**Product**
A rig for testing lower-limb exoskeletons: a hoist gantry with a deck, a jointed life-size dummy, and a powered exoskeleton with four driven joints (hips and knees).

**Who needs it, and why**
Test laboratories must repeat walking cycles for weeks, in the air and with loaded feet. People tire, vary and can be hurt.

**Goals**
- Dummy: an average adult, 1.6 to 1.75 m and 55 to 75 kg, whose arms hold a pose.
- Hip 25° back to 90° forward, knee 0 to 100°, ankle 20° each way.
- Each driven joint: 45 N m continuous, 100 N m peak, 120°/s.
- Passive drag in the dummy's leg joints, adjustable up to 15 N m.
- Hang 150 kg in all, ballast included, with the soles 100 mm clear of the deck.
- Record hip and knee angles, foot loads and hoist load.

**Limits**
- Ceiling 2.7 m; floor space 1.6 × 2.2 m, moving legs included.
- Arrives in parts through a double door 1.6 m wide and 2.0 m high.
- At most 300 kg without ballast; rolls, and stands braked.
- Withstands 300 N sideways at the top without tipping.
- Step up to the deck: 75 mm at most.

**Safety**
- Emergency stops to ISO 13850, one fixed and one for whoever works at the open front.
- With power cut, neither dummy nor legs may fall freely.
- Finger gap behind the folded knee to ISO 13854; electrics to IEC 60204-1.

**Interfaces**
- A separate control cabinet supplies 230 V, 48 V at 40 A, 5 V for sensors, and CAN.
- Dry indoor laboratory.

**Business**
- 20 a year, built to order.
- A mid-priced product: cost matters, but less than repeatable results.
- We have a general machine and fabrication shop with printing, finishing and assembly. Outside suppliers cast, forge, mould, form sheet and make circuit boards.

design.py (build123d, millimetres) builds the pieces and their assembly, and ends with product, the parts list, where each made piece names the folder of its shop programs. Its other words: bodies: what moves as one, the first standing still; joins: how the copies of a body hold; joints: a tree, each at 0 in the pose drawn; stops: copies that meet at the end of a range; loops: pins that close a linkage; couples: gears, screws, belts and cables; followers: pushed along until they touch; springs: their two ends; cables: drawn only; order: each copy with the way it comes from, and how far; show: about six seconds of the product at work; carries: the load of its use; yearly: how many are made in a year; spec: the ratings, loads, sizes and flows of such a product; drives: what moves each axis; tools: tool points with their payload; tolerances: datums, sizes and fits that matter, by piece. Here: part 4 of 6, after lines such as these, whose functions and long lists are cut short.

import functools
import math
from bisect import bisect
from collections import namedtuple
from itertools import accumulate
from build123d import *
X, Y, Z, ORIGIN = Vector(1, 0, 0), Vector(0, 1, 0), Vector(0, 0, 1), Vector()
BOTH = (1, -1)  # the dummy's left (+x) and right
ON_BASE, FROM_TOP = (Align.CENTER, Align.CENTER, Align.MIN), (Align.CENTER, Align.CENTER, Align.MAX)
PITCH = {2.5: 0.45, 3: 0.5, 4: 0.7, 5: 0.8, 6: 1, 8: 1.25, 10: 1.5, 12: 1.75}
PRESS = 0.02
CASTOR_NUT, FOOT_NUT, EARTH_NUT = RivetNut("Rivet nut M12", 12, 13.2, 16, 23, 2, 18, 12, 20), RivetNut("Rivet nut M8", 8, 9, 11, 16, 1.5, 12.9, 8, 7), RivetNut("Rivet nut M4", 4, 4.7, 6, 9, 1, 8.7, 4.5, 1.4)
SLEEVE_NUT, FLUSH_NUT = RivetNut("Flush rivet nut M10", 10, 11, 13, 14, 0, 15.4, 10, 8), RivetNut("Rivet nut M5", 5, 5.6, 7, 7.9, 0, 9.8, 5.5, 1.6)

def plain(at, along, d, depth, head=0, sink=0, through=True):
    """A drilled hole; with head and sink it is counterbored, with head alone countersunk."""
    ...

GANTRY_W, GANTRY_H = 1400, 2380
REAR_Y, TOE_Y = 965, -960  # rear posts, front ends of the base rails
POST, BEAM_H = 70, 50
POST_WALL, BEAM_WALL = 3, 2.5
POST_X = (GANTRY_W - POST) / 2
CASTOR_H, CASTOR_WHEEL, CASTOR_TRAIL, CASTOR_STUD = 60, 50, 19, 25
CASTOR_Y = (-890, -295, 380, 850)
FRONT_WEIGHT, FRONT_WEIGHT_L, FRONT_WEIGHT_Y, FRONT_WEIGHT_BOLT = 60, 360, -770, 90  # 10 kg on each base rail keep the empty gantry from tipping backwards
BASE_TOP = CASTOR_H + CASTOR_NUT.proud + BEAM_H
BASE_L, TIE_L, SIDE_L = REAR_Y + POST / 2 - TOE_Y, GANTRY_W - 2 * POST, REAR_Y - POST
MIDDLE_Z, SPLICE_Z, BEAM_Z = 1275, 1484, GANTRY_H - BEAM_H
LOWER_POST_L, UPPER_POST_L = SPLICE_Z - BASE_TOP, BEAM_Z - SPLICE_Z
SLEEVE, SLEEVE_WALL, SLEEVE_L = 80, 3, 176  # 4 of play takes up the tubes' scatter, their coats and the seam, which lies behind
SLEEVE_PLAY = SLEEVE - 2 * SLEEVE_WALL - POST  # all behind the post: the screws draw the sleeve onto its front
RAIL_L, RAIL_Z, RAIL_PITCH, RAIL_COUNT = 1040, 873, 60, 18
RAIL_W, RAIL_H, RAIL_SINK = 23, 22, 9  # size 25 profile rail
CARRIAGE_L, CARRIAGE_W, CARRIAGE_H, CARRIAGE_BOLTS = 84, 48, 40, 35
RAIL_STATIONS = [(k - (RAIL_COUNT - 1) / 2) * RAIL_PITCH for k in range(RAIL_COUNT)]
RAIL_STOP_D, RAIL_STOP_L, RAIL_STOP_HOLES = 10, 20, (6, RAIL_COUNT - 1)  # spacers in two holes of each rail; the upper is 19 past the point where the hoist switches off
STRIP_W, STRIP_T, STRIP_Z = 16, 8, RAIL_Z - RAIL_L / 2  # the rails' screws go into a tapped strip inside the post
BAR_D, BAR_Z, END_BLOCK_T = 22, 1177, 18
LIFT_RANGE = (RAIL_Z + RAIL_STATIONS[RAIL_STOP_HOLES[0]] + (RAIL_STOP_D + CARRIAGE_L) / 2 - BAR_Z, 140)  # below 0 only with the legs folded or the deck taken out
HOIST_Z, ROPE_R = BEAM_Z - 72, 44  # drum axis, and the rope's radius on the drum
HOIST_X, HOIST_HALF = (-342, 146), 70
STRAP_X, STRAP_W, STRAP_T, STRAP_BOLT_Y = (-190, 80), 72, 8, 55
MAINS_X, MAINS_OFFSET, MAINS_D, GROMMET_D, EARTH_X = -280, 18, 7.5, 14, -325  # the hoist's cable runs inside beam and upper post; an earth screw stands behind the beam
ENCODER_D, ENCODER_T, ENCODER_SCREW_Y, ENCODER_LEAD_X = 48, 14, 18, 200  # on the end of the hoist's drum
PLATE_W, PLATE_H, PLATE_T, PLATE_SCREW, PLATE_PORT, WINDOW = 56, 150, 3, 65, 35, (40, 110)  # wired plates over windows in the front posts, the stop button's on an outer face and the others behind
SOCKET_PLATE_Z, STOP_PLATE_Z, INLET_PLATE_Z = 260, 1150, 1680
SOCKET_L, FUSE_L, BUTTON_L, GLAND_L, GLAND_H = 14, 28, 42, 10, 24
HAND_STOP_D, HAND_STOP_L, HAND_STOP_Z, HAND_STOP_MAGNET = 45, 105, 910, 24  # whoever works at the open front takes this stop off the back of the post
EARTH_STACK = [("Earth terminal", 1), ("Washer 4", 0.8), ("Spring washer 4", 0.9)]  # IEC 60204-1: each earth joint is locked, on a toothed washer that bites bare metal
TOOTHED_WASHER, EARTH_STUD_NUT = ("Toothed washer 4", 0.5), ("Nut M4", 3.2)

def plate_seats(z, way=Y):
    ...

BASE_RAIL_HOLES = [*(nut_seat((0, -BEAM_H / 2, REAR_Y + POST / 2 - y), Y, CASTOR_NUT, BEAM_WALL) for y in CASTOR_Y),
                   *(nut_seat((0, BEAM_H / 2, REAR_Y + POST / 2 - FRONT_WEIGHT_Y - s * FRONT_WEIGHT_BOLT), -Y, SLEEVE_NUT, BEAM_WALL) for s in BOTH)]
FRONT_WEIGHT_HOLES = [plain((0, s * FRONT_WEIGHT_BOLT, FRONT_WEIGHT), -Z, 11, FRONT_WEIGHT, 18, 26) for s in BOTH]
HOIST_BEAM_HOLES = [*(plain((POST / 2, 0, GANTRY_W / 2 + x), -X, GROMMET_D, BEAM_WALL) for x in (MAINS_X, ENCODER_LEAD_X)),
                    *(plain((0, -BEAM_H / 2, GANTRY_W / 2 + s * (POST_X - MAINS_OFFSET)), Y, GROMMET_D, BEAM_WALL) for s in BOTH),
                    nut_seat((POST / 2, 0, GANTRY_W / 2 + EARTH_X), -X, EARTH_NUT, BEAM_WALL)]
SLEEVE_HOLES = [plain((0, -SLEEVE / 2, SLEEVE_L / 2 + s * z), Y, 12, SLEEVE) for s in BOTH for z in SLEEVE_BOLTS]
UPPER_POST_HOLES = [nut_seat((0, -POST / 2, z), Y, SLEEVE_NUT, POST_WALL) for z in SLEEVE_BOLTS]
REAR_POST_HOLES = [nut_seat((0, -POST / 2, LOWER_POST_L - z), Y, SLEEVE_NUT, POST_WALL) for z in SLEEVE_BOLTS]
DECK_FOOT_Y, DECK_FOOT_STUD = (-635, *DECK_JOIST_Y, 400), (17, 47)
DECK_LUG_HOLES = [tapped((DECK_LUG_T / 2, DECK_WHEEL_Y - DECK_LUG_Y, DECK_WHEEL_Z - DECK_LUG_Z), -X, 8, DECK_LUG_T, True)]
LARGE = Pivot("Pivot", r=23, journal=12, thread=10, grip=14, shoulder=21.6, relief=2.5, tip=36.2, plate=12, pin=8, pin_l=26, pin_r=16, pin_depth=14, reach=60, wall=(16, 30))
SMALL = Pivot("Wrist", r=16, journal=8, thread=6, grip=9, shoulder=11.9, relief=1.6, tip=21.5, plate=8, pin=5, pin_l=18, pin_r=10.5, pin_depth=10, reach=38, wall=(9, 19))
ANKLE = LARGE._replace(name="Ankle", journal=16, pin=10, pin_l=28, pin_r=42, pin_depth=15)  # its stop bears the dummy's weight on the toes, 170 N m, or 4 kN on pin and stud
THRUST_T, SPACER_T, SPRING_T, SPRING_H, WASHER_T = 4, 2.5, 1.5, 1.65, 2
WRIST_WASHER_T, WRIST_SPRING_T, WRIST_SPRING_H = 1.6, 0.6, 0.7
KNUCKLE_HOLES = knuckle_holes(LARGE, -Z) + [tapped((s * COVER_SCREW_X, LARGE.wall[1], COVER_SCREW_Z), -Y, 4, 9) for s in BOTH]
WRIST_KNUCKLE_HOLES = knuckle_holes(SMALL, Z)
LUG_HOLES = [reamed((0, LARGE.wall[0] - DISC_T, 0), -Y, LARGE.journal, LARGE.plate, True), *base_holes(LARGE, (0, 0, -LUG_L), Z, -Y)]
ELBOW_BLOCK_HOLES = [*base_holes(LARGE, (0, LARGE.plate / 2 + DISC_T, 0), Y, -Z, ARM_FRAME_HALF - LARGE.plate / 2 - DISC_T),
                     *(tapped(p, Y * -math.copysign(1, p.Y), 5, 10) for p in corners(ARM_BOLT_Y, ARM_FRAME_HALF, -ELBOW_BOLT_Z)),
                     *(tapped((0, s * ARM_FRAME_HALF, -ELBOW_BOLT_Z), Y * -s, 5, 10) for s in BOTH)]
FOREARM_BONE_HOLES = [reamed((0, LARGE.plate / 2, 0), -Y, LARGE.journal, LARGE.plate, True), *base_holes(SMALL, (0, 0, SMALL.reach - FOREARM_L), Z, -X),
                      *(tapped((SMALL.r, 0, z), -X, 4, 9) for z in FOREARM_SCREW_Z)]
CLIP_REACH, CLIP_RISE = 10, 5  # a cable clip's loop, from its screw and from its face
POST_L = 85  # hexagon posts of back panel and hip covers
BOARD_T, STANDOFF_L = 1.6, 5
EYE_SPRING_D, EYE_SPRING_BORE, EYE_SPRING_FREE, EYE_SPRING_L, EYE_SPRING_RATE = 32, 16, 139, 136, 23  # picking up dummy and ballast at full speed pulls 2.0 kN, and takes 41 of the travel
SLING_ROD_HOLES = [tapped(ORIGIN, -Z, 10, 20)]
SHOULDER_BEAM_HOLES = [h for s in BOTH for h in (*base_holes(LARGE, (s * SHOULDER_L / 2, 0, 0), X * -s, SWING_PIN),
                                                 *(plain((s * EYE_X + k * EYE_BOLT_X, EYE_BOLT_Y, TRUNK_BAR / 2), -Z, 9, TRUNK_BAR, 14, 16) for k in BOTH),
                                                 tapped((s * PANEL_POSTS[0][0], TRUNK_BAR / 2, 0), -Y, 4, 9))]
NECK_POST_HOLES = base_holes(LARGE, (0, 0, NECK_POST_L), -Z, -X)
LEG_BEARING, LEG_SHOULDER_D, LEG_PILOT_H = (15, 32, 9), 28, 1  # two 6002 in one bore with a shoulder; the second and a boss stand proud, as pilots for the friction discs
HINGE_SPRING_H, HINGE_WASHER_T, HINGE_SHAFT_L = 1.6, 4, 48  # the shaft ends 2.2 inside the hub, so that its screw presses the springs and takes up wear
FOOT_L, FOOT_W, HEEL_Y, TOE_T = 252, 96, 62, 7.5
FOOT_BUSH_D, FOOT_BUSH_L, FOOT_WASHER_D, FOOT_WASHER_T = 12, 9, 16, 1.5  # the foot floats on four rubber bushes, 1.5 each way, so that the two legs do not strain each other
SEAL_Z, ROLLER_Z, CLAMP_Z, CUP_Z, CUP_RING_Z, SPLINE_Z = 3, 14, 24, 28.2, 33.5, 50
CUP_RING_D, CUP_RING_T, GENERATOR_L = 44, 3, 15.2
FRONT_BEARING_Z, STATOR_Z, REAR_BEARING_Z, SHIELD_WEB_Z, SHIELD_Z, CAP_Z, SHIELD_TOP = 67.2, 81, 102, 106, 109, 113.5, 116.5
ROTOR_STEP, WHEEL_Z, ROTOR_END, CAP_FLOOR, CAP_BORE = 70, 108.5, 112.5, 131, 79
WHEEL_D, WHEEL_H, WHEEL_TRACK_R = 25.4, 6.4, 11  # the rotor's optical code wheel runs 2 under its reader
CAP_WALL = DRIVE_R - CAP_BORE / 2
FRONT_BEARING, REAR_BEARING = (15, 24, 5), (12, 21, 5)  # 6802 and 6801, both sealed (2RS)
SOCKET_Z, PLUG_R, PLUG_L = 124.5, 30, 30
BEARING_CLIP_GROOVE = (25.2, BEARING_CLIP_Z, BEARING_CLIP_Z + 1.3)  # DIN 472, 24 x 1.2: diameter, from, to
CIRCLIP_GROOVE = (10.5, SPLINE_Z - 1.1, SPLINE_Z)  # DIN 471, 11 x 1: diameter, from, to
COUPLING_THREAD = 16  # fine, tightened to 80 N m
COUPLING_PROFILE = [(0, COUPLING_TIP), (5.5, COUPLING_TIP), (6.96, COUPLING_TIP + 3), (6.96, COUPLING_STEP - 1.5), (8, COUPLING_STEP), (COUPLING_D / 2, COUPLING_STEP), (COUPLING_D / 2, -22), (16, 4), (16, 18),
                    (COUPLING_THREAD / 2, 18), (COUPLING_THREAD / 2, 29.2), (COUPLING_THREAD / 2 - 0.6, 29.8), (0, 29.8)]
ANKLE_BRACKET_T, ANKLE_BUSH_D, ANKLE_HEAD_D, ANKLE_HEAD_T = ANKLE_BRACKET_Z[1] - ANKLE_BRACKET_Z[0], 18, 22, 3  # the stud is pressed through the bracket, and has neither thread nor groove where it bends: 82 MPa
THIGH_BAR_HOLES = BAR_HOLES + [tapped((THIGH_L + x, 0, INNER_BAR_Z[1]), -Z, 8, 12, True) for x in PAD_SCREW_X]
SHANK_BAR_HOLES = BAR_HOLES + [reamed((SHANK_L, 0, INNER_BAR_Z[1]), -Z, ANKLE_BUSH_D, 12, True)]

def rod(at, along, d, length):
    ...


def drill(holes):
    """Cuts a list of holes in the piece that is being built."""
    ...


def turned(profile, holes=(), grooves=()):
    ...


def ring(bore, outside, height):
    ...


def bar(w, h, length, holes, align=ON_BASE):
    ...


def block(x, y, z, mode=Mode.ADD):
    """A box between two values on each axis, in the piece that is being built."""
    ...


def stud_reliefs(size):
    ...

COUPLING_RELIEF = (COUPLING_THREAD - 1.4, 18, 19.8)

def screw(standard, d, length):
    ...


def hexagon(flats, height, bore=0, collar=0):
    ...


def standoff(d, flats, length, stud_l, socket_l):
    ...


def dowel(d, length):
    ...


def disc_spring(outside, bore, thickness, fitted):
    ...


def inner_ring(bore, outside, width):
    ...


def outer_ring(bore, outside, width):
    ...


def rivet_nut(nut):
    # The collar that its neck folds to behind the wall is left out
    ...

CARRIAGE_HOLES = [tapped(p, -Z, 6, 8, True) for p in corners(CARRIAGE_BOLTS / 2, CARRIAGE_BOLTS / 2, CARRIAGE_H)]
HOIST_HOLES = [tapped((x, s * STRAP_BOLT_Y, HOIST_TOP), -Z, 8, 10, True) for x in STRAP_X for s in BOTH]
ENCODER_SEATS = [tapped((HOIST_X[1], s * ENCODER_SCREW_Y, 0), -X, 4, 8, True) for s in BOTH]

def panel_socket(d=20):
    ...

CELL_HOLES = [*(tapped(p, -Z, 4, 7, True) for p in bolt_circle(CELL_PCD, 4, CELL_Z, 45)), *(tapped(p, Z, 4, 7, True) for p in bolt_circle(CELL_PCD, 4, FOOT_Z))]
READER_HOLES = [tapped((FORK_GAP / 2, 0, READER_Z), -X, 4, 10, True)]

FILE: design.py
def make_rotor_circlip():
    with BuildPart() as part:
        add(ring(CIRCLIP_GROOVE[0], 14.5, 1))
        block((0, 9), (-1, 1), (0, 1), Mode.SUBTRACT)
    return part.part


def make_bearing_circlip():
    with BuildPart() as part:
        add(ring(20.4, BEARING_CLIP_GROOVE[0], 1.2))
        block((0, 14), (-3, 3), (0, 1.2), Mode.SUBTRACT)
    return part.part


def make_bearing_spacer():
    return ring(15.05, 17.8, FRONT_BEARING_Z - SPLINE_Z - GENERATOR_L)


def make_drive_socket():
    return turned([(0, -CAP_WALL), (6, -CAP_WALL), (6, 0), (7.5, 0), (7.5, 3), (6, 3), (6, 12), (4.5, 12), (4.5, 4), (0, 4)])


def make_drive_plug():
    with BuildPart() as part:
        add(turned([(6, 4), (7.5, 4), (7.5, 17), (6.5, 17), (6.5, PLUG_R + 4), (4.5, PLUG_R + 7), (0, PLUG_R + 7), (0, 12), (6, 12)]))
        add(rod((0, 0, PLUG_R), X, 11, PLUG_L))
    return part.part


def make_star_knob():
    with BuildPart() as part:
        with BuildSketch(Plane.XY.offset(13)):
            Circle(17)
            with PolarLocations(19, 7):
                Circle(5, mode=Mode.SUBTRACT)
        extrude(amount=12)
        Cylinder(8, 13, align=ON_BASE)
        Cylinder(4, 30, align=FROM_TOP)
    return part.part


def make_thumb_screw():
    return turned([(0, -35), (2.5, -35), (2.5, 0), (5, 0), (5, 7.5), (9.6, 7.5), (10, 7.9), (10, 11.1), (9.6, 11.5), (0, 11.5)])


def cable_clip(*sides):
    with BuildPart() as part:
        for s in sides:
            block((-5 * s, CLIP_REACH * s), (-5, 5), (0, 2.4))
            add(rod((CLIP_REACH * s, -5, CLIP_RISE), Y, 9.6, 10))
        drill([*(plain((CLIP_REACH * s, -5, CLIP_RISE), Y, 7, 10) for s in sides), plain(ORIGIN, Z, 4.4, 2.4)])
    return part.part


def make_cable_clip():
    return cable_clip(1)


def make_twin_cable_clip():
    return cable_clip(*BOTH)


FRAMELESS_MOTOR_OD = 70  # stator's outer diameter
FRAMELESS_MOTOR_STACK = 18  # length of the lamination stack
FRAMELESS_MOTOR_LEN = 28  # stator's length over both end windings
FRAMELESS_MOTOR_GAP_D = 51  # stator's inner diameter
FRAMELESS_MOTOR_GAP = 0.6  # air gap between rotor and stator
FRAMELESS_MOTOR_BORE = 40  # rotor's bore
FRAMELESS_MOTOR_RIM = 2  # bare rim on the stack's end faces, outside the windings
FRAMELESS_MOTOR_SLOTS = 18  # stator slots
FRAMELESS_MOTOR_POLES = 20  # rotor poles
FRAMELESS_MOTOR_HALL = 3  # Hall sensors, hung from a board over the upper windings down to the rotor's magnets; 0 if none
FRAMELESS_MOTOR_BOARD = 2.5  # height that the sensor board adds at +z
FRAMELESS_MOTOR_WIRE = 1.8  # phase lead's outer diameter


def make_frameless_motor_stack():
    with BuildPart() as stack:
        with Locations((0, 0, FRAMELESS_MOTOR_STACK / 2)):
            Cylinder(FRAMELESS_MOTOR_OD / 2, FRAMELESS_MOTOR_STACK)
            Cylinder(FRAMELESS_MOTOR_GAP_D / 2, FRAMELESS_MOTOR_STACK, mode=Mode.SUBTRACT)
        with Locations((0, 0, FRAMELESS_MOTOR_STACK / 2)):
            with PolarLocations(FRAMELESS_MOTOR_GAP_D / 2, FRAMELESS_MOTOR_SLOTS):
                Box(2.4, 1.2, FRAMELESS_MOTOR_STACK, mode=Mode.SUBTRACT)  # slot mouths between the teeth
    return stack.part


def make_frameless_motor_windings():
    tall = (FRAMELESS_MOTOR_LEN - FRAMELESS_MOTOR_STACK) / 2
    outer, inner = FRAMELESS_MOTOR_OD / 2 - FRAMELESS_MOTOR_RIM, FRAMELESS_MOTOR_GAP_D / 2 + 1.3
    with BuildPart() as windings:
        for z in (-tall / 2, FRAMELESS_MOTOR_STACK + tall / 2):
            with Locations((0, 0, z)):
                Cylinder(outer, tall)
                Cylinder(inner, tall, mode=Mode.SUBTRACT)
        ends = windings.edges().filter_by(GeomType.CIRCLE).group_by(Axis.Z)
        chamfer(ends[0] + ends[-1], tall * 0.3)
        for z in (-tall, FRAMELESS_MOTOR_STACK + tall):
            with Locations((0, 0, z)):
                with PolarLocations((outer + inner) / 2, FRAMELESS_MOTOR_SLOTS):
                    Box(outer - inner + 2, 0.5 + FRAMELESS_MOTOR_OD / 150, tall * 1.5, mode=Mode.SUBTRACT)  # between the coils
    return windings.part


def make_frameless_motor_rotor():
    outer = FRAMELESS_MOTOR_GAP_D / 2 - FRAMELESS_MOTOR_GAP
    with BuildPart() as rotor:
        with Locations((0, 0, FRAMELESS_MOTOR_STACK / 2)):
            Cylinder(outer, FRAMELESS_MOTOR_STACK + 4)  # the magnets stand 2 mm out at each end
            Cylinder(FRAMELESS_MOTOR_BORE / 2, FRAMELESS_MOTOR_STACK + 4, mode=Mode.SUBTRACT)
            with PolarLocations(outer, FRAMELESS_MOTOR_POLES):
                Box((outer - FRAMELESS_MOTOR_BORE / 2) * 1.1, 0.5, FRAMELESS_MOTOR_STACK + 4, mode=Mode.SUBTRACT)  # between the magnets
    return rotor.part


def make_frameless_motor_leads():
    top = (FRAMELESS_MOTOR_LEN + FRAMELESS_MOTOR_STACK) / 2
    mid = (FRAMELESS_MOTOR_OD / 2 - FRAMELESS_MOTOR_RIM + FRAMELESS_MOTOR_GAP_D / 2 + 1.3) / 2
    with BuildPart() as leads:
        for k in (-1, 0, 1):  # three phases; the first 15 mm of about 300
            with Locations(Location((0, 0, 0), (0, 0, 180 + (k + 0.5) * 360 / FRAMELESS_MOTOR_SLOTS)) * Location((mid, 0, top + 7.5))):
                Cylinder(FRAMELESS_MOTOR_WIRE / 2, 15)
        if FRAMELESS_MOTOR_HALL:
            with BuildPart(mode=Mode.ADD):
                with Locations((0, 0, top + 0.6)):
                    Cylinder(mid + 2, 1.2)
                    Cylinder(FRAMELESS_MOTOR_GAP_D / 2 + 0.4, 1.2, mode=Mode.SUBTRACT)
                    Box(FRAMELESS_MOTOR_OD, FRAMELESS_MOTOR_OD, 9, align=(Align.MAX, Align.CENTER, Align.CENTER), mode=Mode.SUBTRACT)
                for k in (-1, 0, 1):  # the sensors reach down beside the magnets' ends, 120 electrical degrees apart
                    with Locations(Location((0, 0, 0), (0, 0, k * 240 / FRAMELESS_MOTOR_POLES)) * Location((FRAMELESS_MOTOR_GAP_D / 2 + 0.65, 0, FRAMELESS_MOTOR_STACK + 0.2))):
                        Box(1, 2.8, top + 0.8 - FRAMELESS_MOTOR_STACK, align=(Align.CENTER, Align.CENTER, Align.MIN))
                for k in (-2, -1, 0, 1, 2):
                    with Locations((mid, k * 1.4, top + FRAMELESS_MOTOR_BOARD / 2)):
                        Box(1.2, 1.2, FRAMELESS_MOTOR_BOARD)  # pads of the five thin sensor leads
    return leads.part


def make_cap_screw_m2_5x8():
    return screw("ISO4762", 2.5, 8)


def make_cap_screw_m3x5():
    return screw("ISO4762", 3, 5)


def make_cap_screw_m4x12():
    return screw("ISO4762", 4, 12)


def make_cap_screw_m4x16():
    return screw("ISO4762", 4, 16)


def make_cap_screw_m4x20():
    return screw("ISO4762", 4, 20)


def make_cap_screw_m4x50():
    return screw("ISO4762", 4, 50)


def make_cap_screw_m4x60():
    return screw("ISO4762", 4, 60)


def make_cap_screw_m5x16():
    return screw("ISO4762", 5, 16)


def make_cap_screw_m6x20():
    return screw("ISO4762", 6, 20)


def make_cap_screw_m6x25():
    return screw("ISO4762", 6, 25)


def make_cap_screw_m6x45():
    return screw("ISO4762", 6, 45)


def make_cap_screw_m8x20():
    return screw("ISO4762", 8, 20)


def make_cap_screw_m8x30():
    return screw("ISO4762", 8, 30)


def make_cap_screw_m8x50():
    return screw("ISO4762", 8, 50)


def make_cap_screw_m10x50():
    return screw("ISO4762", 10, 50)


def make_button_screw_m3x10():
    return screw("ISO7380", 3, 10)


def make_button_screw_m3x30():
    return screw("ISO7380", 3, 30)


def make_button_screw_m4x6():
    return screw("ISO7380", 4, 6)


def make_button_screw_m4x10():
    return screw("ISO7380", 4, 10)


def make_button_screw_m4x16():
    return screw("ISO7380", 4, 16)


def make_button_screw_m5x12():
    return screw("ISO7380", 5, 12)


def make_button_screw_m10x20():
    return screw("ISO7380", 10, 20)


def make_countersunk_screw_m5x20():
    return screw("ISO10642", 5, 20)


def make_dowel_pin_4x12():
    return dowel(4, 12)


def make_dowel_pin_6x10():
    return dowel(6, 10)


def make_dowel_pin_6x16():
    return dowel(6, 16)


def make_hardened_pin_5x18():
    return dowel(5, 18)


def make_hardened_pin_8x16():
    return dowel(8, 16)


def make_hardened_pin_8x26():
    return dowel(8, 26)


def make_hardened_pin_10x28():
    return dowel(10, 28)


def make_hinge_bearing_inner_ring():
    return inner_ring(*LEG_BEARING)


def make_hinge_bearing_outer_ring():
    return outer_ring(*LEG_BEARING)


def make_front_rotor_bearing_inner_ring():
    return inner_ring(*FRONT_BEARING)


def make_front_rotor_bearing_outer_ring():
    return outer_ring(*FRONT_BEARING)


def make_rear_rotor_bearing_inner_ring():
    return inner_ring(*REAR_BEARING)


def make_rear_rotor_bearing_outer_ring():
    return outer_ring(*REAR_BEARING)


def make_lock_nut_m10():
    return hexagon(16, 8.4, 10, 11.4)


def make_lock_nut_m6():
    return hexagon(10, 5.2, 6, 7)


def make_nut_m3():
    return hexagon(5.5, 2.4, 3)


def make_nut_m4():
    return hexagon(7, 3.2, 4)


def make_thin_nut_m8():
    return hexagon(13, 4, 8)


def make_hinge_screw():
    return screw("ISO7380", 10, 20)


def make_hinge_spring():
    return disc_spring(31.5, 16.3, 1.25, HINGE_SPRING_H)


def make_hinge_washer():
    return ring(10.5, 25, HINGE_WASHER_T)


def make_washer_12():
    return ring(13, 24, SPACER_T)


def make_washer_4():
    return ring(4.3, 9, 0.8)


def make_spring_washer_4():
    with BuildPart() as part:  # pressed flat
        add(ring(4.1, 7.6, 0.9))
        block((0, 4), (-0.2, 0.2), (0, 0.9), Mode.SUBTRACT)
    return part.part


def make_toothed_washer_4():
    with BuildPart() as part:  # pressed flat
        with BuildSketch():
            Circle(4)
            Circle(4.3 / 2, mode=Mode.SUBTRACT)
            with PolarLocations(4, 8):
                Rectangle(2, 1, mode=Mode.SUBTRACT)
        extrude(amount=TOOTHED_WASHER[1])
    return part.part


def make_washer_6():
    return ring(6.4, 12, WRIST_WASHER_T)


def make_washer_8():
    return ring(8.4, 16, 1.6)


def make_washer_10():
    return ring(10.5, 20, WASHER_T)


def make_wide_washer_4():
    return ring(4.3, FOOT_WASHER_D, FOOT_WASHER_T)


def make_foot_bush():
    return turned([(3, 0), (FOOT_BUSH_D / 2, 0), (FOOT_BUSH_D / 2, TOE_T), (FOOT_WASHER_D / 2, TOE_T), (FOOT_WASHER_D / 2, FOOT_BUSH_L), (3, FOOT_BUSH_L)])


def make_foot_bush_core():
    return ring(4.3, 6, FOOT_BUSH_L)


def make_shell_insert():
    return turned([(2, -8), (2.5, -8), (2.5, 0), (2, 0)])


def make_disc_spring_12():
    return disc_spring(25, 12.2, SPRING_T, SPRING_H)


def make_disc_spring_8():
    return disc_spring(16, 8.2, WRIST_SPRING_T, WRIST_SPRING_H)


def make_thrust_bearing():
    return ring(12.05, 26, THRUST_T)


def make_thrust_washer():
    return ring(8.4, 16, WRIST_WASHER_T)


def make_rivet_nut_m12():
    return rivet_nut(CASTOR_NUT)


def make_rivet_nut_m8():
    return rivet_nut(FOOT_NUT)


def make_rivet_nut_m4():
    return rivet_nut(EARTH_NUT)

def make_flush_rivet_nut_m10():
    return rivet_nut(SLEEVE_NUT)


def make_rivet_nut_m5():
    return rivet_nut(FLUSH_NUT)


def make_rail_stop():
    return ring(6.4, RAIL_STOP_D, RAIL_STOP_L)


def make_mains_inlet():
    return panel_socket()


def make_supply_socket():
    return panel_socket(25)


def make_stop_socket():
    return panel_socket()


def make_signal_socket():
    return panel_socket()


def make_socket_nut():
    return hexagon(24, 3, 20)


def make_supply_socket_nut():
    return hexagon(30, 4, 25)


def make_gland_nut():
    return hexagon(24, 5, 20)


def make_lead_gland_nut():
    return hexagon(17, 5, 12)


def make_fuse_holder_nut():
    return hexagon(15, 3, 12)


def make_button_nut():
    return hexagon(27, 4, 22)


def make_board_standoff():
    return standoff(3, 5.5, STANDOFF_L, 5, 4)


def make_hexagon_post():
    return standoff(4, 7, POST_L, 7, 10)


def make_bearing_wave_washer():
    return ring(17, 20.6, 1)


def make_rotor_code_wheel():
    return turned([(5, 0), (7.5, 0), (7.5, WHEEL_H - 1.5), (WHEEL_D / 2, WHEEL_H - 1.5), (WHEEL_D / 2, WHEEL_H), (5, WHEEL_H)])


def make_output_encoder_magnet():
    return ring(3, 6, 3)


def make_thermal_pad():
    return bar(8, 40, STANDOFF_L, [])


def make_ankle_bush():
    return ring(ANKLE.journal, ANKLE_BUSH_D + 2 * PRESS, ANKLE.plate)


# ---- What each piece is

BLACK, GREY, RED, DARK, BRIGHT = "#252527 paint", "#8e8f92 paint", "#b0252f paint", "#3c3c40 paint", "aluminium"
ANODISED = "#3c3c40 anodised"
STEEL, ALLOY_STEEL, ALUMINIUM, HARD_ALUMINIUM = "mild steel S235", "alloy steel 42CrMo4", "aluminium 6061-T6", "aluminium 7075-T6"


def folder(name):
    return name.lower().replace(" ", "_").replace("-", "_").replace(".", "_")


def made(names, material, finish, **more):
    return {name: {"folder": folder(name), "material": material, "finish": finish, **more} for name in names.split(", ")}


def bought(what, material, finish, grams, *threads, **more):
    return {"bought": what, "material": material, "finish": finish, "grams": grams, **({"threads": list(threads)} if threads else {}), **more}


def thread(male, d, start, end, pitch=0):
    return {"male": male, "d": d, "pitch": pitch or PITCH[d], "from": [0, 0, start], "to": [0, 0, end]}


def threads_of(holes):
    return [{"male": False, "d": h.d, "pitch": h.pitch, "from": h.at, "to": h.at + h.along * h.depth} for h in holes if h.kind == "tap"]


def stud_threads(size):
    inner, outer = stud_reliefs(size)
    return [thread(True, size.thread, inner[1], -size.grip), thread(True, size.thread, outer[2], size.tip)]


# Cap screws are class 12.9. Screws, studs, lifting eyes and coupling pins are set with medium thread lock, except earth screws, which have lock washers, hinge screws, the links' clamps, thumb screws and those through ABS
SCREW_KINDS = {"Cap": "ISO4762", "Button": "ISO7380", "Countersunk": "ISO10642"}
SCREWS = {f"{kind} screw M{d}x{length}": (SCREW_KINDS[kind], d, length) for kind, sizes in (
    ("Cap", [(2.5, 8), (3, 5), (4, 12), (4, 16), (4, 20), (4, 50), (4, 60), (5, 16), (6, 20), (6, 25), (6, 45), (8, 20), (8, 30), (8, 50), (10, 50)]),
    ("Button", [(3, 10), (3, 30), (4, 6), (4, 10), (4, 16), (5, 12), (10, 20)]), ("Countersunk", [(5, 20)])) for d, length in sizes}
DOWELS = {f"Dowel pin {d}x{length}": (d, length) for d, length in ((4, 12), (6, 10), (6, 16))}
STOP_PINS = {f"Hardened pin {d}x{length}": (d, length) for d, length in ((5, 18), (8, 16), (8, 26), (10, 28))}
BEARINGS = {"Hinge bearing": ("6002", LEG_BEARING), "Front rotor bearing": ("6802", FRONT_BEARING), "Rear rotor bearing": ("6801", REAR_BEARING)}
HOIST = "electric wire-rope hoist winch 200 kg, 10 m/min, gear motor 230 V 980 W with spring brake, limit switches and thermal cut-out"
CASTOR = "twin-wheel machine castor 50, pressed steel, M12 x 25, brake, 150 kg"
DECK_WHEEL = "plain-bore wheel 50 x 19, 50 kg, with shoulder screw 10 x 20, M8 x 13"
GUIDE = f"profile rail and carriage 25, standard, {RAIL_L} long, 26.5 kN"
REDUCER = "strain wave reducer, cup component set of size 25 with boss for 8 x M6, 100 to 1, 67 N m"
MOTOR = "frameless torque motor 70 x 18, bore 40, 1.25 N m, Hall sensors"
ROLLER = "crossed roller bearing 40 x 65 x 10, split outer ring, 10.6 kN"
HAND_STOP = "hand-held emergency stop with magnet, head 40, twist release, 2 NC, 24 V 3 A, on a coiled lead that reaches 3 m"
SPRING_HINGE = "self-closing flush spring hinge 60 x 32, barrel 10, 0.1 N m when shut and 0.2 at 180 degrees"
FOOT_BUSH = "flanged rubber bush 12 x 9, 45 Shore A, bonded on a steel core for M4"

PIECES = {
    **made("Base rail, Rear tie, Side rail, Hoist beam, Rear beam, Rear post, Guide post, Socket post, Nut strip, Upper post, Inlet post, Post sleeve, Gland plate, Socket plate, Inlet plate, Front weight", STEEL, BLACK),
    **made("Stop plate", STEEL, "#f2c200 paint"),  # ISO 13850
    **made("Deck end, Deck side, Deck joist", STEEL, BLACK),
    **made("Deck lug", STEEL, BLACK, threads=threads_of(DECK_LUG_HOLES)),
    **made("Sole", "rubber NBR", "black rubber"),
    **made("Deck slat", "aluminium 6063-T6", BRIGHT),
    **made("Crossbar", "structural steel S355", DARK),
    **made("End block, Spine block", STEEL, DARK),
    **made("Sling plate, Carriage shim", "stainless steel 304", "stainless steel"),
    **made("Pelvis beam, Spine, Waist stay, Chest stay", STEEL, BLACK),
    **made("Shoulder beam", STEEL, BLACK, threads=threads_of(SHOULDER_BEAM_HOLES)),
    **made("Neck post", STEEL, BLACK, threads=threads_of(NECK_POST_HOLES)),
    **made("Trunk weight, Flap stay, Skull weight, Thigh weight, Shank weight, Thigh bone, Shank bone, Arm plate", STEEL, "blackened steel"),
    **made("Back panel", "aluminium 5052-H32", ANODISED),
    **made("Chest shell, Back shell", "ABS", GREY),
    **made("Pelvis cover, Left hip cover, Right hip cover", "PA12", GREY),
    **made("Head shell, Neck shell, Left shoulder cap, Right shoulder cap, Upper arm shell, Forearm shell, Left hand, Right hand", "PA12", GREY),
    **made("Left thigh front shell, Left thigh back shell, Left shank front shell, Left shank back shell", "PA12", GREY),
    **made("Right thigh front shell, Right thigh back shell, Right shank front shell, Right shank back shell", "PA12", GREY),
    **made("Link pad", "PA12", DARK),
    **made("Slide block, Rod bush", "acetal (POM)", "black plastic"),
    **made("Pivot stud", ALLOY_STEEL, "blackened steel", threads=stud_threads(LARGE)),
    **made("Wrist stud", ALLOY_STEEL, "blackened steel", threads=stud_threads(SMALL)),
    **made("Ankle stud", ALLOY_STEEL, "blackened steel", threads=stud_threads(ANKLE)[1:]),
    **made("Pivot friction disc, Wrist friction disc, Ankle friction disc, Hinge friction disc", "phenolic laminate", "#3a2c22 plastic"),
    **made("Shoulder knuckle, Neck knuckle", HARD_ALUMINIUM, ANODISED, threads=threads_of(KNUCKLE_HOLES)),
    **made("Wrist knuckle", ALUMINIUM, ANODISED, threads=threads_of(WRIST_KNUCKLE_HOLES)),
    **made("Arm lug, Skull lug", ALUMINIUM, ANODISED, threads=threads_of(LUG_HOLES)),
    **made("Elbow block", ALUMINIUM, ANODISED, threads=threads_of(ELBOW_BLOCK_HOLES)),
    **made("Forearm bone", ALUMINIUM, ANODISED, threads=threads_of(FOREARM_BONE_HOLES)),
    **made("Sling bracket, Hand plate, Hip fork, Leg fork, Leg tongue, Ankle tongue, Gear housing, Motor housing", ALUMINIUM, ANODISED),
    **made("Left hip bracket, Right hip bracket, Left knee bracket, Right knee bracket, Hip beam", ALUMINIUM, ANODISED),
    **made("Left footplate, Right footplate", HARD_ALUMINIUM, ANODISED),
    **made("Foot, Twist plate", ALUMINIUM, "#68696c anodised"),
    **made("End shield, Drive cap, Outer link", ALUMINIUM, BRIGHT),
    **made("Thigh bar", HARD_ALUMINIUM, BRIGHT, threads=threads_of(THIGH_BAR_HOLES)),
    **made("Shank bar", HARD_ALUMINIUM, BRIGHT, threads=threads_of(SHANK_BAR_HOLES)),
    **made("Ankle bracket", HARD_ALUMINIUM, BRIGHT),
    **made("Hinge shaft, Hinge pressure plate", "steel C45", "blackened steel"),
    **made("Sling rod", "steel C45", "blackened steel", threads=threads_of(SLING_ROD_HOLES)),
    **made("Coupling pin", ALLOY_STEEL, "zinc steel", threads=[thread(True, COUPLING_THREAD, COUPLING_RELIEF[2], COUPLING_PROFILE[-1][1], 1)]),
    **made("Output hub, Clamp disc", ALLOY_STEEL, "steel"),
    **made("Cup ring", "steel C45", "steel"),
    **made("Rotor shaft", "stainless steel 303", "stainless steel"),
    **made("Bearing cap", ALLOY_STEEL, "blackened steel"),
    **made("Sensing rod", "stainless steel 304", "stainless steel"),
    **made("Driver board, Distribution board", "FR4", "green"),
    **{name: {"bought": f"{standard} M{d}x{length}", "finish": "blackened steel"} for name, (standard, d, length) in SCREWS.items()},
    **{name: {"bought": f"ISO2338 {d}x{length}"} for name, (d, length) in DOWELS.items()},
    **{name: bought(f"hardened dowel pin {d} x {length}, m6, 60 HRC", "bearing steel", "ground steel", round(0.006 * d * d * length, 1)) for name, (d, length) in STOP_PINS.items()},
    **{f"{name} {part} ring": {"bought": f"BEARING {number}"} for name, (number, _) in BEARINGS.items() for part in ("inner", "outer")},
    "Lock nut M10": {"bought": "ISO7040 M10"},
    "Lock nut M6": {"bought": "ISO7040 M6"},
    **{f"Nut M{d}": {"bought": f"ISO4032 M{d}"} for d in (3, 4)},
    "Thin nut M8": {"bought": "ISO4035 M8"},
    "Hinge screw": bought("button head screw M10 x 20 with nylon lock patch", "steel", "blackened steel", 18, thread(True, 10, 0, -20)),
    "Hinge spring": bought("disc spring 31.5 x 16.3 x 1.25, series B, pressed from 2.15 to 1.6 high, 1640 N", "spring steel", "blackened steel", 5.6),
    "Hinge washer": bought("heavy washer DIN 7349 10.5 x 25 x 4", "steel", "blackened steel", 12.7),
    "Washer 12": {"bought": "ISO7089 M12", "finish": "blackened steel"},
    **{f"Washer {d}": {"bought": f"ISO7089 M{d}"} for d in (4, 6, 8, 10)},
    "Spring washer 4": bought("spring lock washer DIN 127 B 4.1 x 7.6 x 0.9", "spring steel", "zinc steel", 0.2),
    "Toothed washer 4": bought("toothed lock washer DIN 6797 A 4.3 x 8 x 0.5", "spring steel", "zinc steel", 0.1),
    "Wide washer 4": bought("large washer 4.3 x 16 x 1.5", "steel", "blackened steel", 2.2),
    "Foot bush": bought(FOOT_BUSH, "rubber NR", "black rubber", 1),
    "Foot bush core": bought(FOOT_BUSH, "steel", "zinc steel", 1),
    "Shell insert": {"bought": "INSERT M4x8"},
    "Cap O-ring": {"bought": f"ORING {CAP_BORE}x1.5", "material": "rubber NBR"},
    "Disc spring 12": bought("disc spring 25 x 12.2 x 1.5, series A, pressed from 2.05 to 1.65 high, 2850 N", "spring steel", "blackened steel", 4.4),
    "Disc spring 8": bought("disc spring 16 x 8.2 x 0.6, series B, pressed from 1.05 to 0.7 high, 420 N", "spring steel", "blackened steel", 0.7),
    "Thrust bearing": bought("needle thrust cage AXK 1226 between two washers AS 1226, 12 x 26 x 4, 29 kN static", "bearing steel", "ground steel", 9),  # drawn as one ring
    "Thrust washer": bought("PTFE-faced thrust washer 8.4 x 16 x 1.6", "steel, bronze and PTFE", "bronze", 1.7),
    **{nut.name: bought(f"knurled rivet nut M{nut.d}, {'flat' if nut.proud else 'reduced'} head, for walls of 1 to 3, as set", "steel", "zinc steel", nut.grams,
                        thread(False, nut.d, nut.thread - nut.behind, -nut.behind)) for nut in (CASTOR_NUT, FOOT_NUT, EARTH_NUT, SLEEVE_NUT, FLUSH_NUT)},
    "Castor hood": bought(CASTOR, "steel", "zinc steel", 240, thread(True, CASTOR_NUT.d, 0, CASTOR_STUD)),
    "Castor wheel": bought(CASTOR, "PA6", "black plastic", 25),
    "Tube plug": bought("ribbed end plug for tube 70 x 50", "LDPE", "black plastic", 15),
    "Deck plug": bought("ribbed end plug for tube 30 x 30", "LDPE", "black plastic", 4),
    "Deck foot": bought("levelling foot M8 x 30, base 36", "steel and PA6", "#77787b plastic", 34, thread(True, 8, *DECK_FOOT_STUD)),
    "Deck wheel": bought(DECK_WHEEL, "PA6", "black plastic", 40),
    "Deck wheel screw": bought(DECK_WHEEL, "steel", "zinc steel", 28, thread(True, 8, 0, -13)),
    "Profile rail": bought(GUIDE, "bearing steel", "ground steel", 3340),
    "Rail carriage": bought(GUIDE, "bearing steel", "ground steel", 510, *threads_of(CARRIAGE_HOLES)),
    "Rail stop": bought("spacer sleeve 6.4 x 10 x 20", "steel", "zinc steel", 7),
    "Hoist body": bought(HOIST, "steel, aluminium and copper", RED, 12000, *threads_of(HOIST_HOLES + ENCODER_SEATS)),
    "Hoist drum": bought(HOIST, "steel", RED, 2200),
    "Hoist strap": bought("beam strap 70 x 50, sold with the hoist", "steel", BLACK, 900),
    "Hoist encoder": bought("bearingless magnetic encoder 48 x 14, absolute, multi-turn, 5 V, RS-485", "aluminium and epoxy", "black plastic", 55),
    "Drum magnet": bought("diametric disc magnet 10 x 1.5", "neodymium", "nickel", 0.9),
    "Lifting eye": bought("eye bolt DIN580 M10, 230 kg, steel C15E, zinc-plated", "steel", "zinc steel", 110, thread(True, 10, 0, -17)),
    "Sling spring": bought(f"die compression spring ISO 10243 light, {EYE_SPRING_D} x {EYE_SPRING_BORE}, free length {EYE_SPRING_FREE}, {EYE_SPRING_RATE} N/mm, 55 of stroke", "spring steel", "#24422c paint", 215),
    "Sling load cell": bought("ring load cell 32 x 14.2 x 15, 2 kN, with amplifier, 5 V, RS-485", "stainless steel", "stainless steel", 60),
    "Sling bush": bought("wrapped PTFE-lined bush 14 x 16 x 15", "steel, bronze and PTFE", "bronze", 5.2),
    "Grommet": bought("rubber grommet with gripping sleeve, cable 7 to 8, hole 14, wall 2.5", "rubber", "black rubber", 1.5),
    "Mains inlet": bought("keyed circular panel inlet M20, 4 pins and a leading earth, 250 V 10 A", "zinc and PBT", "nickel", 24, thread(True, 20, 0, -SOCKET_L, 1)),
    "Fuse holder": bought("shock-safe panel fuse holder M12 with fuse 5 x 20, T 8 A, 250 V", "PBT and brass", "black plastic", 6, thread(True, 12, 0, -10, 1)),
    "Fuse holder nut": bought("panel nut M12 x 1", "brass", "nickel", 2, thread(False, 12, 0, 3, 1)),
    "Supply socket": bought("keyed circular panel socket M25, 2 contacts, 50 A, for 48 V", "zinc and PBT", "nickel", 40, thread(True, 25, 0, -SOCKET_L, 1)),
    "Supply socket nut": bought("panel nut M25 x 1", "brass", "nickel", 9, thread(False, 25, 0, 4, 1)),
    "Stop socket": bought("keyed circular panel socket M20, 4 contacts, 3 A, for 24 V", "zinc and PBT", "nickel", 24, thread(True, 20, 0, -SOCKET_L, 1)),
    "Signal socket": bought("keyed circular panel socket M20, 10 contacts, 3 A, for 24 V", "zinc and PBT", "nickel", 24, thread(True, 20, 0, -SOCKET_L, 1)),
    "Socket nut": bought("panel nut M20 x 1", "brass", "nickel", 5, thread(False, 20, 0, 3, 1)),
    "Cable gland": bought("cable gland M20 x 1.5 for cable 10 to 14", "PA6", "black plastic", 12, thread(True, 20, 0, -GLAND_L, 1.5)),
    "Gland nut": bought("panel nut M20 x 1.5", "PA6", "black plastic", 2, thread(False, 20, 0, 5, 1.5)),
    "Lead gland": bought("cable gland M12 x 1.5 for cable 3 to 6.5", "PA6", "black plastic", 4, thread(True, 12, 0, -GLAND_L, 1.5)),
    "Lead gland nut": bought("panel nut M12 x 1.5", "PA6", "black plastic", 1, thread(False, 12, 0, 5, 1.5)),
    "Hand stop case": bought(HAND_STOP, "PA6", "#f2c200 plastic", 150),
    "Hand stop head": bought(HAND_STOP, "PA6", "red plastic", 20),
    "Cable tie": bought("cable tie 4.8 x 200, cut off at its head", "PA6", "black plastic", 1, flexible=True),  # the head is left out
    "Brake resistor": bought("aluminium-housed wirewound resistor 4.7 ohm, 150 W", "aluminium and ceramic", "#b8963c anodised", 175),
    "Thermostat": bought("bimetal thermostat KSD301, opens at 70 C, 250 V 10 A", "aluminium and bakelite", "black plastic", 5),
    "Emergency stop button": bought("emergency stop button 22 mm, head 40, twist release, 2 NC, 24 V 3 A", "PA6", "red plastic", 45, thread(True, 22, 0, -14, 1)),
    "Button nut": bought("panel nut M22 x 1", "brass", "nickel", 6, thread(False, 22, 0, 4, 1)),
    "Board standoff": bought("hexagon standoff M3 x 5, male and female", "brass", "nickel", 1.1, thread(True, 3, 0, -5), thread(False, 3, STANDOFF_L, 1)),
    "Hexagon post": bought("hexagon standoff M4 x 85, male and female", "steel", "zinc steel", 36, thread(True, 4, 0, -7), thread(False, 4, POST_L, POST_L - 10)),
    "Ankle load cell": bought("flat load cell 62 x 14, 2 kN, 5 V bridge", "stainless steel", "black paint", 200, *threads_of(CELL_HOLES)),
    "Joint encoder reader": bought("magnetic encoder reader, absolute, 5 V", "zinc and epoxy", "black plastic", 9, *threads_of(READER_HOLES)),
    "Joint encoder scale": bought("self-adhesive magnetic encoder tape 10 x 1.2", "rubber", "#68696c plastic", 4),
    "Output seal": bought("rotary shaft seal 50 x 62 x 7, type AS, NBR", "rubber NBR", "black rubber", 12),
    "Crossed roller bearing outer ring": bought(ROLLER, "bearing steel", "ground steel", 92.7),
    "Crossed roller bearing inner ring": bought(ROLLER, "bearing steel", "ground steel", 67.3),
    "Circular spline": bought(REDUCER, "cast iron", "grey steel", 210),
    "Flexspline": bought(REDUCER, "alloy steel", "bright steel", 84),
    "Wave generator": bought(REDUCER, "bearing steel", "bright steel", 126),
    "Frameless motor stack": bought(MOTOR, "laminated silicon steel", "steel", 160.6),
    "Frameless motor windings": bought(MOTOR, "copper, potted", "copper", 110),
    "Frameless motor leads": bought(MOTOR, "copper wire in ptfe, glass-epoxy board", "green", 2.88),
    "Frameless motor rotor": bought(MOTOR, "steel ring with neodymium magnets", "nickel", 112.5),
    "Rotor key": bought("parallel key DIN 6885 A 4 x 4 x 12", "steel C45", "steel", 1.4),
    "Rotor circlip": bought("shaft circlip DIN 471 11 x 1, groove 10.5 x 1.1", "spring steel", "blackened steel", 0.4, flexible=True),
    "Bearing circlip": bought("bore circlip with inverted lugs 24 x 1.2, groove 25.2 x 1.3", "spring steel", "blackened steel", 1.4, flexible=True),
    "Bearing spacer": bought("ground spacer ring for a 15 shaft, 2 thick", "steel", "ground steel", 1.1),
    "Bearing wave washer": bought("wave spring washer for bearing 6801, 20.6 x 17 x 0.25, 2.2 high when free, 25 N", "spring steel", "blackened steel", 0.2),
    "Rotor code wheel": bought("reflective code wheel 25.4 on a hub, bore 10, 577 lines at radius 11", "PC", "chrome", 1.4),
    "Output encoder magnet": bought("diametric ring magnet 6 x 3 x 3 for an absolute encoder", "neodymium", "nickel", 0.5),
    "Thermal pad": bought("silicone thermal gap pad 8 x 40, 6 thick when free, 3 W/mK", "silicone", "#7fa6c8 plastic", 4),
    "Drive socket": bought("keyed M12 hybrid panel socket with turnable insert and leads, 2 x 16 A and two CAN pairs, 63 V", "brass", "nickel", 12, thread(True, 12, 0, -CAP_WALL, 1.5)),
    "Drive plug": bought("keyed M12 hybrid push-pull plug, angled, 2 x 16 A and two CAN pairs, 63 V", "PA6 and brass", "#a9aaad plastic", 18),
    "Star knob": bought("star knob 34 with stud M8 x 30", "aluminium and steel", BRIGHT, 38, thread(True, 8, 0, -30)),
    "Thumb screw": bought("knurled thumb screw DIN 464 M5 x 35", "steel", "zinc steel", 19, thread(True, 5, 0, -35)),
    "Flap hinge inner leaf": bought(SPRING_HINGE, "stainless steel", "stainless steel", 20),
    "Flap hinge outer leaf": bought(SPRING_HINGE, "stainless steel", "stainless steel", 22),
    "Cable clip": bought("nylon P-clip for cable 7, M4", "PA6", "#c4c5c8 plastic", 1),
    "Twin cable clip": bought("nylon twin clip for two cables 7, M4", "PA6", "#c4c5c8 plastic", 1.6),
    "Earth terminal": bought("ring terminal M4 for 1.5 mm2", "tinned copper", "nickel", 1),
    "Sole pressure sensor": bought("passive film pressure sensor sole, 8 cells, flat tail 12 wide", "PET", "#b9babd plastic", 40),
    "Foot amplifier": bought("cased sensor amplifier 44 x 20 x 12 for 8 film cells and a bridge, 5 V, RS-485", "aluminium and epoxy", "#68696c anodised", 20),
    "Sensor plug": bought("keyed M8 snap-in plug, 4 contacts, moulded on its lead", "TPU and brass", "black plastic", 4),
    "Ankle bush": bought("wrapped PTFE-lined bush 16 x 18 x 12", "steel, bronze and PTFE", "bronze", 4.7),
}

# ---- Where each copy goes, on which body, and in which order

PLACES, BODIES = {}, {"frame": []}
JOINS, JOINTS, STOPS, LOOPS, COUPLES, FOLLOWERS, SPRINGS, DRIVES, CABLES, TOOLS, ORDER = ([] for _ in range(11))


def frame(at, z=Z, x=None):
    return Plane(at, x_dir=x, z_dir=z).location


def way_of(place, direction=Z):
    return (place * Pos(direction)).position - place.position


def point_of(place, at=ORIGIN):
    return (place * Pos(at)).position


def copy_of(piece, body, place):
    PLACES.setdefault(piece, []).append(place)
    BODIES.setdefault(body, []).append(f"{piece}-{len(PLACES[piece])}")
    return BODIES[body][-1]


def place_of(copy):
    piece, number = copy.rsplit("-", 1)
    return PLACES[piece][int(number) - 1]


def step(steps, copies, way, travel):
    steps.append({"put": list(copies), **({"from": way, "travel": travel} if any("put" in s for s in steps) else {})})


def put(steps, piece, body, place, way=None, travel=80, **joins):
    """One copy in a step of its own; it comes along its own Z unless a way is given."""
    name = copy_of(piece, body, place)
    step(steps, [name], way_of(place) if way is None else way, travel)
    JOINS.extend([name, other, kind] for kind, others in joins.items() for other in ([others] if isinstance(others, str) else others))
    return name


def fasten(steps, piece, body, place, holes, proud=0, travel=0):
    """A screw in each hole of the piece at that place, its head on the floor of the counterbore, or proud of the mouth by what lies between."""
    for along in dict.fromkeys(tuple(h.along) for h in holes):
        places = [place * frame(h.at + h.along * (h.sink - proud), -h.along) for h in holes if tuple(h.along) == along]
        step(steps, [copy_of(piece, body, p) for p in places], way_of(places[0]), travel or SCREWS[piece][2] + max(h.sink for h in holes) + 12)


def set_nuts(steps, nut, body, wall, holes):
    """A rivet nut in each of its holes in that copy."""
    place = place_of(wall)
    for h in of_size(holes, nut.hole):
        put(steps, nut.name, body, place * frame(h.at, -h.along), travel=40, crimp=wall)


def put_stack(steps, body, face, stack):
    """Pieces one upon another on a face, each with its thickness. Gives their height."""
    z = 0
    for piece, thickness in stack:
        put(steps, piece, body, face * Pos(0, 0, z))
        z += thickness
    return z


def earth_screw(steps, wall, hole, toward):
    set_nuts(steps, EARTH_NUT, "frame", wall, [hole])
    height = put_stack(steps, "frame", frame(point_of(place_of(wall), hole.at) + Y * EARTH_NUT.proud, Y, toward), [TOOTHED_WASHER, *EARTH_STACK])
    fasten(steps, "Cap screw M4x16", "frame", place_of(wall), [hole], EARTH_NUT.proud + height)


def put_clips(steps, body, place, holes, toward, piece="Cable clip"):
    for h in holes:
        put(steps, piece, body, place * frame(h.at, -h.along, toward))
    fasten(steps, "Button screw M4x10", body, place, holes, 2.4)


def detour(steps, then, travel=0):
    """Gives these steps a second straight move on their way out."""
    for s in steps:
        way, far = s.pop("from"), s.pop("travel")
        s["path"] = [way * (travel or far), then]


def put_group(steps, name, own, way, travel):
    steps.append({"group": name, "steps": own})
    step(steps, ["@" + name], way, travel)


def put_plate(steps, piece, post, z, upper, lower, way=Y):
    """A plate is fitted and wired on the bench, and then screwed over its window. Upper and lower: a part and its nut."""
    own, foot = [], place_of(post).position
    place, seats = frame(Vector(foot.X, 0, z) + way * POST / 2, way, Z.cross(way)), plate_seats(z - foot.Z, way)
    plate = put(own, piece, "frame", place)
    for k, (part, nut) in zip(BOTH, (upper, lower)):
        put(own, part, "frame", place * Pos(0, k * PLATE_PORT, PLATE_T))
        put(own, nut, "frame", place * frame((0, k * PLATE_PORT, 0), -Z, X))
    if piece == "Inlet plate":  # the earth stud is made fast by a nut of its own
        put(own, "Button screw M4x16", "frame", place * Pos(0, 0, PLATE_T))
        put_stack(own, "frame", place * frame(ORIGIN, -Z, -Y), [TOOTHED_WASHER, EARTH_STUD_NUT, *EARTH_STACK, EARTH_STUD_NUT])
    set_nuts(steps, FLUSH_NUT, "frame", post, seats)
    put_group(steps, f"wired {plate}", own, way, 80)
    fasten(steps, "Cap screw M5x16", "frame", place_of(post), seats, PLATE_T)


def put_bearing(steps, name, outer_body, inner_body, place, way, travel=60):
    rings = copy_of(f"{name} outer ring", outer_body, place), copy_of(f"{name} inner ring", inner_body, place)
    step(steps, rings, way, travel)
    return rings


def hinge(name, on, moves, at, axis, span=None, **more):
    JOINTS.append({"name": name, "type": "hinge", "on": on, "moves": moves, "at": at, "axis": axis, **({"range": list(span)} if span else {}), **more})


def cable(d, finish, *points, place=Location()):
    CABLES.append({"d": d, "finish": finish, "through": [[body, point_of(place, Vector(at)), way_of(place, Vector(way).normalized())] for body, at, way in points]})


def of_size(holes, d):
    return [h for h in holes if round(h.d, 1) == d]


def build_gantry():
    lower, upper, fronts, posts = [], [], {}, {}
    lengthwise, crosswise = lambda x, y, z: frame((x, y, z), -Y, X), lambda x, y, z: frame((x, y, z), X, Y)
    rails = {1: put(lower, "Base rail", "frame", lengthwise(POST_X, REAR_Y + POST / 2, BASE_TOP - BEAM_H / 2))}
    tie = put(lower, "Rear tie", "frame", crosswise(-TIE_L / 2, REAR_Y, BASE_TOP - BEAM_H / 2), Z, weld=rails[1])
    rails[-1] = put(lower, "Base rail", "frame", lengthwise(-POST_X, REAR_Y + POST / 2, BASE_TOP - BEAM_H / 2), -X, weld=tie)
    for s in BOTH:
        fronts[s] = put(lower, "Guide post" if s > 0 else "Socket post", "frame", Pos(s * POST_X, 0, BASE_TOP), weld=rails[s])
        put(lower, "Nut strip", "frame", frame((s * (TIE_L / 2 + POST_WALL + STRIP_T / 2), 0, STRIP_Z), Z, X * s), travel=LOWER_POST_L, weld=fronts[s])  # at the post's open top
        posts[s] = put(lower, "Rear post", "frame", Pos(s * POST_X, REAR_Y, BASE_TOP), weld=rails[s])
        put(lower, "Side rail", "frame", lengthwise(s * POST_X, REAR_Y - POST / 2, MIDDLE_Z), X * s, 100, weld=[fronts[s], posts[s]])
    put(lower, "Rear tie", "frame", crosswise(-TIE_L / 2, REAR_Y, MIDDLE_Z), Y, 100, weld=list(posts.values()))
    put_group(ORDER, "lower frame", lower, Z, 100)
    for s in BOTH:
        for y, way in ((TOE_Y, -Y), (REAR_Y + POST / 2, Y)):
            put(ORDER, "Tube plug", "frame", frame((s * POST_X, y, BASE_TOP - BEAM_H / 2), way, X), press=rails[s])
        for post in (fronts[s], posts[s]):
            set_nuts(ORDER, SLEEVE_NUT, "frame", post, REAR_POST_HOLES)
        for nut in (CASTOR_NUT, SLEEVE_NUT):
            set_nuts(ORDER, nut, "frame", rails[s], BASE_RAIL_HOLES)
        weight = Pos(s * POST_X, FRONT_WEIGHT_Y, BASE_TOP)
        put(ORDER, "Front weight", "frame", weight)
        fasten(ORDER, "Cap screw M10x50", "frame", weight, FRONT_WEIGHT_HOLES)
        for y in CASTOR_Y:
            seat = frame((s * POST_X, y, CASTOR_H), Z, -Y)
            wheels = [copy_of("Castor wheel", "frame", seat * frame((CASTOR_TRAIL, k * 7.5, CASTOR_WHEEL / 2 - CASTOR_H), Y * k)) for k in BOTH]
            step(ORDER, [copy_of("Castor hood", "frame", seat), *wheels], -Z, 40)

    beam_z = BEAM_Z + BEAM_H / 2
    beams = {0: put(upper, "Hoist beam", "frame", crosswise(-GANTRY_W / 2, 0, beam_z))}
    sides = [put(upper, "Side rail", "frame", lengthwise(s * POST_X, REAR_Y - POST / 2, beam_z), Y, weld=beams[0]) for s in BOTH]
    beams[REAR_Y] = put(upper, "Rear beam", "frame", crosswise(-GANTRY_W / 2, REAR_Y, beam_z), Y, weld=sides)
    stations = [(s, y) for y in beams for s in BOTH]
    legs = [put(upper, "Inlet post" if (s, y) == stations[0] else "Upper post", "frame", Pos(s * POST_X, y, SPLICE_Z), -Z, weld=beams[y]) for s, y in stations]
    for post in legs:
        set_nuts(upper, SLEEVE_NUT, "frame", post, UPPER_POST_HOLES)
    for s in BOTH:
        put(upper, "Grommet", "frame", Pos(s * (POST_X - MAINS_OFFSET), 0, BEAM_Z + BEAM_WALL), travel=12)
        detour(upper[-1:], X * s * 90)
    for s, y in stations:
        put(upper, "Tube plug", "frame", frame((s * GANTRY_W / 2, y, beam_z), X * s, Y), press=beams[y])
    for x in (MAINS_X, ENCODER_LEAD_X):
        put(upper, "Grommet", "frame", frame((x, POST / 2, beam_z), Y), travel=30)
    put_plate(upper, "Inlet plate", legs[0], INLET_PLATE_Z, ("Fuse holder", "Fuse holder nut"), ("Mains inlet", "Socket nut"))
    earth_screw(upper, beams[0], HOIST_BEAM_HOLES[-1], X)
    sleeves = [Pos(s * POST_X, y + SLEEVE_PLAY / 2, SPLICE_Z - SLEEVE_L / 2) for s, y in stations]
    step(ORDER, [copy_of("Post sleeve", "frame", p) for p in sleeves], Z, 120)
    for holes in (SLEEVE_HOLES[2:], SLEEVE_HOLES[:2]):
        for place in sleeves:
            fasten(ORDER, "Button screw M10x20", "frame", place, holes)
        if holes == SLEEVE_HOLES[2:]:
            put_group(ORDER, "top frame", upper, Z, 120)

    put_plate(ORDER, "Stop plate", fronts[1], STOP_PLATE_Z, ("Emergency stop button", "Button nut"), ("Stop socket", "Socket nut"), X)
    put_plate(ORDER, "Gland plate", fronts[-1], STOP_PLATE_Z, ("Lead gland", "Lead gland nut"), ("Cable gland", "Gland nut"))
    parked = Pos(-POST_X, POST / 2 + HAND_STOP_MAGNET, HAND_STOP_Z)
    step(ORDER, [case := copy_of("Hand stop case", "frame", parked), copy_of("Hand stop head", "frame", parked * Pos(0, 0, HAND_STOP_L))], Y, 60)
    JOINS.append([case, fronts[-1], "magnet"])
    put_plate(ORDER, "Socket plate", fronts[-1], SOCKET_PLATE_Z, ("Signal socket", "Socket nut"), ("Supply socket", "Supply socket nut"))
    for s in BOTH:
        rail = frame((s * TIE_L / 2, 0, RAIL_Z), X * -s, Z)
        put(ORDER, "Profile rail", "frame", rail)
        holes = [plain((x, 0, RAIL_H), -Z, 7, RAIL_H, 11, RAIL_SINK) for x in RAIL_STATIONS]
        ends = [holes[k] for k in RAIL_STOP_HOLES]
        fasten(ORDER, "Cap screw M6x25", "frame", rail, [h for h in holes if h not in ends])
        put(ORDER, "Rail carriage", "trunk", rail * Pos(BAR_Z - RAIL_Z, 0, 0), -Z, BAR_Z - RAIL_Z + RAIL_L / 2 + CARRIAGE_L)
        detour(ORDER[-1:], X * -s * 100)
        step(ORDER, [copy_of("Rail stop", "frame", rail * Pos(h.at - Z * RAIL_SINK)) for h in ends], X * -s, 30)
        fasten(ORDER, "Cap screw M6x45", "frame", rail, ends, RAIL_STOP_L)

    hoist = Pos(0, 0, HOIST_Z)
    parts = [copy_of("Hoist body", "frame", hoist), copy_of("Hoist drum", "drum", hoist)]
    step(ORDER, [copy_of("Hoist strap", "frame", Pos(x, 0, BEAM_Z)) for x in STRAP_X], Z, 80)
    step(ORDER, parts, -Z, 80)
    fasten(ORDER, "Cap screw M8x20", "frame", hoist, HOIST_HOLES, STRAP_T)
    put(ORDER, "Drum magnet", "drum", hoist * frame((HOIST_X[1] - 2.2, 0, 0), X), travel=30, glue=parts[1])
    put(ORDER, "Hoist encoder", "frame", hoist * frame((HOIST_X[1], 0, 0), X, Y), travel=30)
    fasten(ORDER, "Cap screw M4x20", "frame", hoist, ENCODER_SEATS, ENCODER_T)
    turn = math.degrees(1 / ROPE_R)  # of the drum, for each mm of rope
    hinge("hoist", "frame", "drum", (0, 0, HOIST_Z), -X, [round(v * turn, 1) for v in LIFT_RANGE])
    JOINTS.append({"name": "lift", "type": "slide", "on": "frame", "moves": "trunk", "at": (0, 0, BAR_Z), "axis": Z, "range": LIFT_RANGE})
    STOPS.extend({"joint": "lift", "at": end, "between": pair} for end, pair in zip(LIFT_RANGE, (["Rail carriage-1", "Rail stop-1"], ["Sling plate-1", parts[0]])))
    COUPLES.append({"follows": "lift", "drive": "hoist", "ratio": round(1 / turn, 4), "cable": True})  # the rope only pulls, and the drum first takes up the sling's springs
    DRIVES.append({"joint": "hoist", "by": parts, "rated": 86, "peak": 108, "speed": 217, "brake": True})
